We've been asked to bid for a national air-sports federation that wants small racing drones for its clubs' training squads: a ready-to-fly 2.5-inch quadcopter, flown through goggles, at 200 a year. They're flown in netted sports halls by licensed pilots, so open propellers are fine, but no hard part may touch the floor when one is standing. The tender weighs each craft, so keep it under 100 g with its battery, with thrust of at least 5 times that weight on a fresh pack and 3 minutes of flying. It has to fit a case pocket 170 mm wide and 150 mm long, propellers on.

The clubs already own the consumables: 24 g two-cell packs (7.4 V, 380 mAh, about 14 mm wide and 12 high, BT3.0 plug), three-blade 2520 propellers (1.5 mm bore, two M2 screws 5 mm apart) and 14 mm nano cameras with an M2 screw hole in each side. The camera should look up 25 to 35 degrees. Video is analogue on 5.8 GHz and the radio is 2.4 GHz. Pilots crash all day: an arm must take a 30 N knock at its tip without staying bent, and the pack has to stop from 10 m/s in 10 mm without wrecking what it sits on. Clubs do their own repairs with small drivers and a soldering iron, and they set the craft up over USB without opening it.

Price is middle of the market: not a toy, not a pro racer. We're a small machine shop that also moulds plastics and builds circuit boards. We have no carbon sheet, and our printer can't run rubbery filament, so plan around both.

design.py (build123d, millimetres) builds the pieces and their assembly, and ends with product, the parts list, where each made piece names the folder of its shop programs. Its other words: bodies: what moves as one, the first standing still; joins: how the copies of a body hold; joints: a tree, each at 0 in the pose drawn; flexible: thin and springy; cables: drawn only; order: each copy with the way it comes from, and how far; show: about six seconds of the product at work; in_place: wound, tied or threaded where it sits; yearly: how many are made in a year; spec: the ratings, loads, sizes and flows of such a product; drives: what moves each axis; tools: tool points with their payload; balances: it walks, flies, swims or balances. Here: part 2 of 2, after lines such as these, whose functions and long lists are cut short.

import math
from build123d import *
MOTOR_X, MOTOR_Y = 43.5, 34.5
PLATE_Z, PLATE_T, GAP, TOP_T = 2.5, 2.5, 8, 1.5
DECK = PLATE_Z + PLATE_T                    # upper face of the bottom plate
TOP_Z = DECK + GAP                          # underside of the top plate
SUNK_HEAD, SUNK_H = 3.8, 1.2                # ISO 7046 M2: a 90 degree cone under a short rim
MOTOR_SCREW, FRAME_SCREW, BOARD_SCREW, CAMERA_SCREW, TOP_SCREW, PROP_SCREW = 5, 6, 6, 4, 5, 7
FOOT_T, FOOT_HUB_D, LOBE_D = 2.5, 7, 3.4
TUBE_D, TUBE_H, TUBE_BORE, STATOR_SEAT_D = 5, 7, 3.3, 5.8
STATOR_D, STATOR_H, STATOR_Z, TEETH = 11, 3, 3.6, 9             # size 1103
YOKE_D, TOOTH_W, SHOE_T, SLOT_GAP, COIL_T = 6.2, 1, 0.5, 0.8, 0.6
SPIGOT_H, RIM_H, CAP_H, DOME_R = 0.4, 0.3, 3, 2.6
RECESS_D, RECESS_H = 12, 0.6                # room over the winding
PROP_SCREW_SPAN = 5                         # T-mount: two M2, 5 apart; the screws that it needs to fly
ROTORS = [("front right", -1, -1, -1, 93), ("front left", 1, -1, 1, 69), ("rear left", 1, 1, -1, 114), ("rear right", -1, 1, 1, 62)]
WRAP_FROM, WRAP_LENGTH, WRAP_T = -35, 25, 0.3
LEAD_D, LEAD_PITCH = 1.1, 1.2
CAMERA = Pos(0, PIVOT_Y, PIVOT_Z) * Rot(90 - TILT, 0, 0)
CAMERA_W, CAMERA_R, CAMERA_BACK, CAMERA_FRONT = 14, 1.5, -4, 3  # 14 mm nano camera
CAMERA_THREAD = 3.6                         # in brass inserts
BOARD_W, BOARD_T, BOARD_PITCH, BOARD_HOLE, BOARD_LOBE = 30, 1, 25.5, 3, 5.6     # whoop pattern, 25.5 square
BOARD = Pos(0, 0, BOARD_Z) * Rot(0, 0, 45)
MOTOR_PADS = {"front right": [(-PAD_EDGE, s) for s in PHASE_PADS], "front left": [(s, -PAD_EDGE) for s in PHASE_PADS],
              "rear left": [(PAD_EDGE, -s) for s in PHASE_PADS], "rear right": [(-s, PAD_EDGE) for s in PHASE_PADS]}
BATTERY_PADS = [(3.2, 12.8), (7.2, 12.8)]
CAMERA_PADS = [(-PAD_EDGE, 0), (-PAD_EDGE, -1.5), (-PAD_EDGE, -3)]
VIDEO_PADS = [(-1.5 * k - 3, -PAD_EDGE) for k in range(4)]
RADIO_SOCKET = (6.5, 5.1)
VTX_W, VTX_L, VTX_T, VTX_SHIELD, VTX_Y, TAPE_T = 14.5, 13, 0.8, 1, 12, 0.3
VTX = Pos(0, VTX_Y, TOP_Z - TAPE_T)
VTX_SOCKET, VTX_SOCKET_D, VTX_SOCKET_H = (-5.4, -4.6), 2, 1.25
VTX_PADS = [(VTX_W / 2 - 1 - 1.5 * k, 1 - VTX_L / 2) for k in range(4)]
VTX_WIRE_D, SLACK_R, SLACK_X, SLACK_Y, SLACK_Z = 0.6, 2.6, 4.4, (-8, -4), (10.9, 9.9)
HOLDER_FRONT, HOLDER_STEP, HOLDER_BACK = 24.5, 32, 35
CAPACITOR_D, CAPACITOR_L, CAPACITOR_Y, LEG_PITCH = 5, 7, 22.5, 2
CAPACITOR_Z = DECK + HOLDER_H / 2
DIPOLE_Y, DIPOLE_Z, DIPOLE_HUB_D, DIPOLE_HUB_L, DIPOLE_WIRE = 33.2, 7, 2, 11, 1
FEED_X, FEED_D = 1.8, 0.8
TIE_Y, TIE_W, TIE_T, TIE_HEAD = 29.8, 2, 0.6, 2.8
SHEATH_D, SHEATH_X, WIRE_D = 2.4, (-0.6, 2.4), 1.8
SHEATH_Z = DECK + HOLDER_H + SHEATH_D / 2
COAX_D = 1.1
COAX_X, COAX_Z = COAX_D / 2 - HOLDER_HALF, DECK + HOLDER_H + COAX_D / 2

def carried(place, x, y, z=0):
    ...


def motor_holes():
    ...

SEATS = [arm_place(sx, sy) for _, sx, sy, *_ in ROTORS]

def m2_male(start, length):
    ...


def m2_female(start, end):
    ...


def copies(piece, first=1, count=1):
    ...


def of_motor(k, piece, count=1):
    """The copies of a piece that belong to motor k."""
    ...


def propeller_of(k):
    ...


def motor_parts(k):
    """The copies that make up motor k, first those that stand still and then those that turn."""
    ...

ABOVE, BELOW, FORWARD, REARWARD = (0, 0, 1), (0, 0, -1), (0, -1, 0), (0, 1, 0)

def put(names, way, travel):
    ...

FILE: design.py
def motor_steps(k):
    """The bumper is pushed over the arm's tip, and the motor's outer screws go through its loops."""
    still, turning = motor_parts(k)
    return [put([f"Bumper-{k + 1}"], SEATS[k].x_axis.direction, 12), put(still + turning, ABOVE, 10), put(of_motor(k, "Motor screw", 4), BELOW, 8)]


def cable(d, colour, *points):
    return {"d": d, "finish": f"{colour} rubber", "through": [["frame", list(p), list(way)] for p, way in points]}


def on_board(spot, lift):
    return carried(BOARD, *spot, BOARD_T + lift)


def motor_leads(k):
    """Three leads from the winding, under the bell's skirt, through the wrap and up to their pads."""
    name, sx, sy, *_ = ROTORS[k]
    seat, inward = SEATS[k], -SEATS[k].x_axis.direction
    leads = []
    for place, pad in zip((-1, 0, 1), MOTOR_PADS[name]):
        across, lie = place * sx * sy * LEAD_PITCH, LEAD_D / 2 + 0.05
        leads.append(cable(LEAD_D, "black", (carried(seat, -4.3, across, STATOR_Z - COIL_T - 0.4), inward + Vector(0, 0, -0.9)),
                           (carried(seat, -9.5, across, lie), inward), (carried(seat, WRAP_FROM + 1.5, across, lie), inward),
                           (on_board(pad, lie), (-0.3 * sx, -sy, 0.1))))
    return leads


def camera_wire(k, colour):
    """From the camera's plug to its pad, with the spare length tucked under the top plate in a loop."""
    plug, (x, y, z), r = carried(CAMERA, 1.25 * (k - 1), 0, CAMERA_BACK - 1.5), (-3.6, 0.6, 11), 5.1 - 0.85 * k
    return cable(0.8, colour, (plug, -CAMERA.z_axis.direction), ((plug[0] - 1, -19, 11.2), (-0.3, 1, 0.1)), ((x - r, -9, 11.6), (-0.1, 1, -0.05)),
                 ((x - r, y, z), REARWARD), ((x, y + r, z), (1, 0, 0)), ((x + r, y, z), FORWARD), ((x + r - 3.5, k * 0.3 - 7, z), (-1, -0.8, 0)),
                 (on_board(CAMERA_PADS[2 - k], 0.4), (-1, -0.5, -0.7)))


def video_wire(k):
    """From the transmitter forward under the strap, once round a loop of spare length and under itself to its pad."""
    start, r = carried(VTX, *VTX_PADS[k], -VTX_T - 0.3), SLACK_R + k * VTX_WIRE_D
    (front, back), (high, low) = SLACK_Y, SLACK_Z
    return cable(VTX_WIRE_D, "black", (start, (0, -1, -0.4)), ((5.6 - 0.7 * k, 0, high), (-0.1, -1, 0)),
                 ((SLACK_X - r, front, high), FORWARD), ((SLACK_X, front - r, high), (1, 0, 0)), ((SLACK_X + r, front, high), REARWARD),
                 ((SLACK_X + r, back, low), REARWARD), ((SLACK_X, back + r, low), (-1, 0, 0)), ((SLACK_X - r, back, low), FORWARD),
                 ((5.8 - k, -9 - k, low), (0.7, -1, 0)), (on_board(VIDEO_PADS[k], 0.3), (0.3, -1, -1)))


# Rails: VBAT, 7.4 V from the 2-cell pack at the BT3.0 plug, 28 A at peak, over two thin-walled 18 AWG leads and the 100 uF capacitor: bridges.
#        +10V, 50 mA from the board's step-up converter, from a pack as low as 2.5 V: gate drivers 0.02 A.
#        +5V, 1 A from the board's step-down converter: camera 0.1 A, video transmitter 0.4 A.  +3V3, 0.5 A from its regulator: logic and receiver.
# Motors: each on its own bridge and controller on the main board, by three leads; 7 A at peak; position from back-EMF, no brake.
# Camera: 5 V, ground and video by three wires.  Video transmitter: 5 V, ground, video and SmartAudio by four.  Gyro: on the board.
# Antennas: one coaxial lead each, to the U.FL sockets of the transmitter and of the board's receiver.
# Stop: the radio's arming switch or loss of signal cuts all four bridges; pulling the plug isolates the craft.
# Like others of its kind it has no fuse, switch or propeller guard; the board watches the pack's voltage, and the pack is charged off the craft.
CABLES = [
    *[lead for k in range(4) for lead in motor_leads(k)],
    cable(WIRE_D, "red", (on_board(BATTERY_PADS[0], WIRE_D / 2), (0.25, 1, 0.1)), ((-4.2, 18, 9.9), (0.6, 1, 0.25)), ((SHEATH_X[0], HOLDER_FRONT, SHEATH_Z), (0.4, 1, 0.05))),
    cable(WIRE_D, "black", (on_board(BATTERY_PADS[1], WIRE_D / 2), (1, -0.4, 0.1)), ((2.2, 15.3, 9.7), (1, 0.95, 0.1)), ((3.9, 19.3, 10.2), (0, 1, 0.25)),
          ((SHEATH_X[1], HOLDER_FRONT, SHEATH_Z), (-0.4, 1, 0.2))),
    cable(0.5, "red", (on_board(BATTERY_PADS[0], 0.7), (0.1, 1, 0.2)), ((-4.5, 19.5, CAPACITOR_Z + 0.6), (0.8, 1, -0.3)), ((-LEG_PITCH / 2, CAPACITOR_Y, CAPACITOR_Z), (1, 1, 0))),
    cable(0.5, "black", (on_board(BATTERY_PADS[1], 0.7), (-0.1, 1, 0.2)), ((-3.1, 19.6, CAPACITOR_Z + 1.3), (0.8, 1, -0.3)), ((LEG_PITCH / 2, CAPACITOR_Y, CAPACITOR_Z), (1, 0.6, -0.2))),
    *[camera_wire(k, colour) for k, colour in enumerate(("#6fb0d8", "black", "yellow"))],
    *[video_wire(k) for k in range(4)],
    cable(COAX_D, "dark grey", (carried(VTX, *VTX_SOCKET, -VTX_T - VTX_SOCKET_H), (0.4, -1, -0.3)), ((-3, -1, 9.95), (0.15, -1, 0)), ((-1.8, -11, 9.95), FORWARD),
          ((-6.3, -15.5, 10.1), (-1, 0, 0)), ((-10.8, -11, 10.4), REARWARD), ((-10.5, 11, 10.5), (0.1, 1, 0)),
          ((-6.2, 20, 10.2), (0.8, 1, 0.1)), ((COAX_X, HOLDER_FRONT, COAX_Z), (0.4, 1, 0.15))),
    cable(FEED_D, "black", (on_board(RADIO_SOCKET, 1.8), (0.9, 1, 0)), ((5.2, 15.5, 9), (0.2, 1, -0.4)), ((FEED_X + 0.3, HOLDER_FRONT - 1, DECK + 0.5), (-0.25, 1, -0.1)),
          ((FEED_X + 0.1, TIE_Y, DECK + 0.5), REARWARD), ((FEED_X, DIPOLE_Y - 0.5, DIPOLE_Z - 0.9), (0, 1, 0.5))),
]

MOTOR = "brushless outrunner motor 1103, 8000 rpm/V, 7.4 V 7 A, balanced, 1.5 shaft"
PROPELLER = "three-blade propeller 2520, T-mount, 1.5 bore"
FPV_CAMERA = "FPV nano camera 14 x 14, 1200 TVL, 5 V 0.5 W"
PIGTAIL = "BT3.0 battery plug on 18 AWG leads, 30 A peak"
THREAD = "polyester sewing thread No. 10"
WHIP_ANTENNA = "5.8 GHz sleeve dipole antenna with U.FL lead"
TITANIUM = {"material": "titanium grade 2", "finish": "blackened steel"}

product = {
    "name": "2.5-inch FPV quadcopter",
    "yearly": 200,
    "pieces": {
        "Bottom plate": {"folder": "bottom_plate", "material": "aluminium 7075-T6", "finish": "#1e2022 aluminium"},
        "Top plate": {"folder": "top_plate", "material": "aluminium 7075-T6", "finish": "#1e2022 aluminium"},
        "Standoff": {"folder": "standoff", "material": "aluminium 6061-T6", "finish": "aluminium"},
        "Nose": {"folder": "nose", "material": "TPU", "finish": "white plastic"},
        "Bumper": {"folder": "bumper", "material": "TPU", "finish": "white plastic"},
        "Tail holder": {"folder": "tail_holder", "material": "TPU", "finish": "#d23a3a plastic"},
        "Board insulator": {"folder": "board_insulator", "material": "PET", "finish": "black plastic"},
        "Main board": {"folder": "main_board", "material": "FR4", "finish": "black plastic"},
        "Strap": {"folder": "strap", "material": "fabric", "finish": "black fabric"},
        "Hook tape": {"folder": "hook_tape", "material": "fabric", "finish": "black fabric"},
        "Buckle tab": {"folder": "buckle_tab", "material": "leather", "finish": "#4a4e50 leather"},
        "Tab seam": {"bought": THREAD, "material": "fabric", "finish": "#c4c6c0 fabric", "flexible": True},
        "Tip seam": {"bought": THREAD, "material": "fabric", "finish": "#c4c6c0 fabric", "flexible": True},
        "Buckle": {"folder": "buckle", "material": "stainless spring steel 301", "finish": "stainless steel"},
        "Motor base": {"bought": MOTOR, "material": "aluminium 6061-T6", "finish": "#3c4044 aluminium",
                       "threads": [m2_female(carried(hole, 0, 0), carried(hole, 0, 0, FOOT_T)) for hole in motor_holes()]},
        "Stator core": {"bought": MOTOR, "material": "electrical steel M270-35A", "finish": "#3a5a48 paint", "grams": 0.8},
        "Winding": {"bought": MOTOR, "material": "copper", "finish": "copper", "grams": 0.5},
        "Bell cap": {"bought": MOTOR, "material": "aluminium 7075-T6", "finish": "#b09448 aluminium",
                     "threads": [m2_female((side * PROP_SCREW_SPAN / 2, 0, CAP_H), (side * PROP_SCREW_SPAN / 2, 0, RECESS_H)) for side in (-1, 1)]},
        "Flux ring": {"bought": MOTOR, "material": "free-cutting steel 11SMnPb30", "finish": "#8f9ca2 nickel"},
        "Shaft": {"bought": MOTOR, "material": "stainless steel 420", "finish": "stainless steel"},
        "Magnet": {"bought": MOTOR, "finish": "nickel", "grams": 0.07},
        "Bearing outer ring": {"bought": MOTOR, "material": "bearing steel 100Cr6", "finish": "steel", "grams": 0.09},
        "Bearing inner ring": {"bought": MOTOR, "material": "bearing steel 100Cr6", "finish": "steel", "grams": 0.03},
        "Shaft washer": {"bought": MOTOR, "material": "brass C260", "finish": "brass"},
        "Shaft clip": {"bought": MOTOR, "material": "stainless spring steel 301", "finish": "stainless steel", "flexible": True},
        "Propeller CW": {"bought": f"{PROPELLER}, clockwise", "material": "PC", "finish": "#525e60 clear plastic"},
        "Propeller CCW": {"bought": f"{PROPELLER}, anticlockwise", "material": "PC", "finish": "#525e60 clear plastic"},
        "Video transmitter": {"bought": "5.8 GHz nano video transmitter 14.5 x 13, 25 to 400 mW, U.FL, SmartAudio, 5 V 2 W", "finish": "black plastic", "grams": 1},
        "Transmitter tape": {"bought": "double-sided insulating thermal tape, 0.3 thick", "material": "acrylic", "finish": "black plastic", "flexible": True},
        "Arm wrap": {"bought": "PVC insulating tape, 25 wide", "material": "PVC", "finish": "black plastic", "flexible": True},
        "Camera": {"bought": FPV_CAMERA, "material": "ABS", "finish": "black plastic", "grams": 2.5,
                   "threads": [m2_female((side * CAMERA_W / 2, 0, 0), (side * (CAMERA_W / 2 - CAMERA_THREAD), 0, 0)) for side in (-1, 1)]},
        "Camera glass": {"bought": FPV_CAMERA, "material": "glass", "finish": "#16241f glass", "grams": 0.1},
        "Grommet": {"bought": "M2 silicone damping grommet for a 1 mm board", "material": "silicone", "finish": "black rubber"},
        "Capacitor": {"bought": "polymer electrolytic capacitor 100 uF 16 V, 5 x 7", "finish": "black plastic", "grams": 0.25},
        "Battery plug": {"bought": PIGTAIL, "material": "PA6", "finish": "#e6dfc8 plastic", "grams": 0.25},
        "Plug pin": {"bought": PIGTAIL, "material": "brass C360", "finish": "gold", "grams": 0.12},
        "Plus lead": {"bought": PIGTAIL, "material": "copper", "finish": "black rubber", "grams": 0.45},
        "Minus lead": {"bought": PIGTAIL, "material": "copper", "finish": "black rubber", "grams": 0.45},
        "Video antenna": {"bought": WHIP_ANTENNA, "finish": "#2c3236 rubber", "grams": 0.6},
        "Antenna stalk": {"bought": WHIP_ANTENNA, "finish": "dark grey rubber", "grams": 0.05},
        "Antenna tip": {"bought": WHIP_ANTENNA, "finish": "white plastic", "grams": 0.02},
        "Radio antenna": {"bought": "2.4 GHz wire dipole antenna with U.FL lead", "finish": "black rubber", "grams": 0.4},
        "Cable tie": {"bought": "nylon cable tie 2 x 60", "material": "PA6", "finish": "black plastic", "flexible": True},
        # Motor, frame and top screws are set with removable threadlocker. It would craze the propellers, whose screws have a patch instead.
        "Motor screw": {"bought": "ISO4762 M2x5", **TITANIUM},
        "Frame screw": {"bought": "titanium button head screw M2 x 6", **TITANIUM, "threads": m2_male(0, FRAME_SCREW)},
        "Board screw": {"bought": "titanium button head screw M2 x 6, nylon locking patch", **TITANIUM, "threads": m2_male(0, BOARD_SCREW)},
        "Camera screw": {"bought": "stainless button head screw M2 x 4", "material": "stainless steel 304", "finish": "stainless steel", "threads": m2_male(0, CAMERA_SCREW)},
        "Top screw": {"bought": "titanium countersunk screw M2 x 5, head 3.8 x 1.2", **TITANIUM, "threads": m2_male(SUNK_H, TOP_SCREW)},
        "Propeller screw": {"bought": "titanium thin pan head screw M2 x 7, nylon locking patch", **TITANIUM, "threads": m2_male(0, PROP_SCREW)},
    },
    "bodies": {"frame": ["Bottom plate-1"],
               **{f"{name} rotor": [propeller_of(k), *of_motor(k, "Propeller screw", 2), *list(motor_parts(k))[1]] for k, (name, *_) in enumerate(ROTORS)}},
    "joins": [*[[c, "Bottom plate-1", "glue"] for c in (*copies("Arm wrap", count=4), "Board insulator-1")],
              *[["Transmitter tape-1", c, "glue"] for c in ("Top plate-1", "Video transmitter-1")],
              *[[c, "Main board-1", "snap"] for c in copies("Grommet", count=4)],
              ["Capacitor-1", "Tail holder-1", "press"], *[["Tail holder-1", c, "press"] for c in copies("Standoff", 3, 2)],
              *[[f"Bumper-{k + 1}", c, "press"] for k in range(4) for c in ("Bottom plate-1", *of_motor(k, "Motor screw", 4)[::3])],
              *[["Nose-1", c, "press"] for c in copies("Standoff", 1, 2)], ["Radio antenna-1", "Tail holder-1", "snap"],
              *[["Cable tie-1", c, "tie"] for c in ("Tail holder-1", "Plus lead-1", "Minus lead-1", "Antenna stalk-1")],
              *[[c, "Battery plug-1", "press"] for c in copies("Plug pin", count=2)], ["Plus lead-1", "Plug pin-1", "solder"], ["Minus lead-1", "Plug pin-2", "solder"],
              # The strap is threaded through two slots and closes on itself by hook and loop
              ["Strap-1", "Top plate-1", "tie"], ["Buckle tab-1", "Strap-1", "sew"], ["Hook tape-1", "Strap-1", "sew"], ["Tip seam-1", "Strap-1", "sew"],
              *[[c, "Buckle tab-1", "sew"] for c in copies("Tab seam", count=2)]],
    "joints": [{"name": name, "type": "hinge", "on": "frame", "moves": f"{name} rotor", "at": [sx * MOTOR_X, sy * MOTOR_Y, DECK + TUBE_H / 2], "axis": [0, 0, sense]}
               for name, sx, sy, sense, _ in ROTORS],
    # 1.19 mN m an ampere: 3.5 A lasting, 7 A at peak. On a full pack (8.4 V, 60 milliohms) full throttle gives 36,000 rpm, 8 mN m and 1.5 N a rotor;
    # with the pack on board, hovering asks 0.22 N at 13,700 rpm and 1.15 mN m. A motor then loses about 1 W, and 5 W at 3.5 A, to its propeller's wash and its arm.
    "drives": [{"joint": name, "by": [f"Stator core-{k + 1}", f"Flux ring-{k + 1}"], "rated": 0.004, "peak": 0.008, "speed": 216000} for k, (name, *_) in enumerate(ROTORS)],
    "tools": [{"on": "Top plate-1", "at": [0, 0, TOP_Z + TOP_T], "payload_kg": 0.024}],     # the 2-cell 380 mAh pack
    "balances": True,
    "cables": CABLES,
    "order": [{"put": ["Bottom plate-1"]},
              *[step for k in range(4) for step in motor_steps(k)],
              {"group": "nose", "steps": [{"put": ["Nose-1"]}, put(["Camera-1", "Camera glass-1"], -CAMERA.z_axis.direction, 30),
                                          put(["Camera screw-1"], (-1, 0, 0), 6), put(["Camera screw-2"], (1, 0, 0), 6)]},
              put(["@nose"], FORWARD, 25), put(copies("Standoff", count=4), ABOVE, 25), put(copies("Frame screw", count=4), BELOW, 8),
              {"group": "tail", "steps": [{"put": ["Tail holder-1"]}, put(["Capacitor-1"], FORWARD, 10), put(["Radio antenna-1"], REARWARD, 12)]},
              put(["@tail"], ABOVE, 12), put(["Video antenna-1", "Antenna stalk-1", "Antenna tip-1"], ABOVE, 15),
              put(["Battery plug-1", "Plug pin-1", "Plug pin-2", "Plus lead-1", "Minus lead-1"], ABOVE, 15), {"put": ["Cable tie-1"], "in_place": "tied"},
              # Every lead is soldered and trimmed while the board is still loose, and both its faces are in reach.
              {"group": "board", "steps": [{"put": ["Main board-1"]}, put(copies("Grommet", count=4), ABOVE, 6)]},
              put(["Board insulator-1"], ABOVE, 25), put(["@board"], ABOVE, 25), put(copies("Board screw", count=4), ABOVE, 8),
              {"put": copies("Arm wrap", count=4), "in_place": "wound"},
              {"group": "lid", "steps": [{"put": ["Top plate-1"]}, put(["Transmitter tape-1"], BELOW, 5), put(["Video transmitter-1"], BELOW, 5),
                                         {"put": ["Strap-1"], "in_place": "threaded"}, {"put": ["Hook tape-1", "Buckle tab-1"], "in_place": "wound"},
                                         {"put": [*copies("Tab seam", count=2), "Tip seam-1"], "in_place": "threaded"}, {"put": ["Buckle-1"], "in_place": "opened"}]},
              put(["@lid"], ABOVE, 20), put(copies("Top screw", count=4), ABOVE, 8),
              put([propeller_of(k) for k in range(4)], ABOVE, 10), put(copies("Propeller screw", count=8), ABOVE, 10)],
    "show": [{"move": {name: 360 for name, *_ in ROTORS}, "seconds": 1.5},
             {"move": {name: 2160 for name, *_ in ROTORS}, "seconds": 2.5, "steady": True},
             {"move": {name: 3960 - 360 * sense for name, _, _, sense, _ in ROTORS}, "seconds": 2, "steady": True}],
    "spec": {"grams": 64, "volts": 7.4, "watts": 200,
             "loads": [{"on": propeller_of(0), "newtons": 1.5, "way": ABOVE}, {"on": "Bumper-1", "newtons": 30, "way": ABOVE}, {"on": "Top plate-1", "newtons": 120, "way": BELOW}]},
}
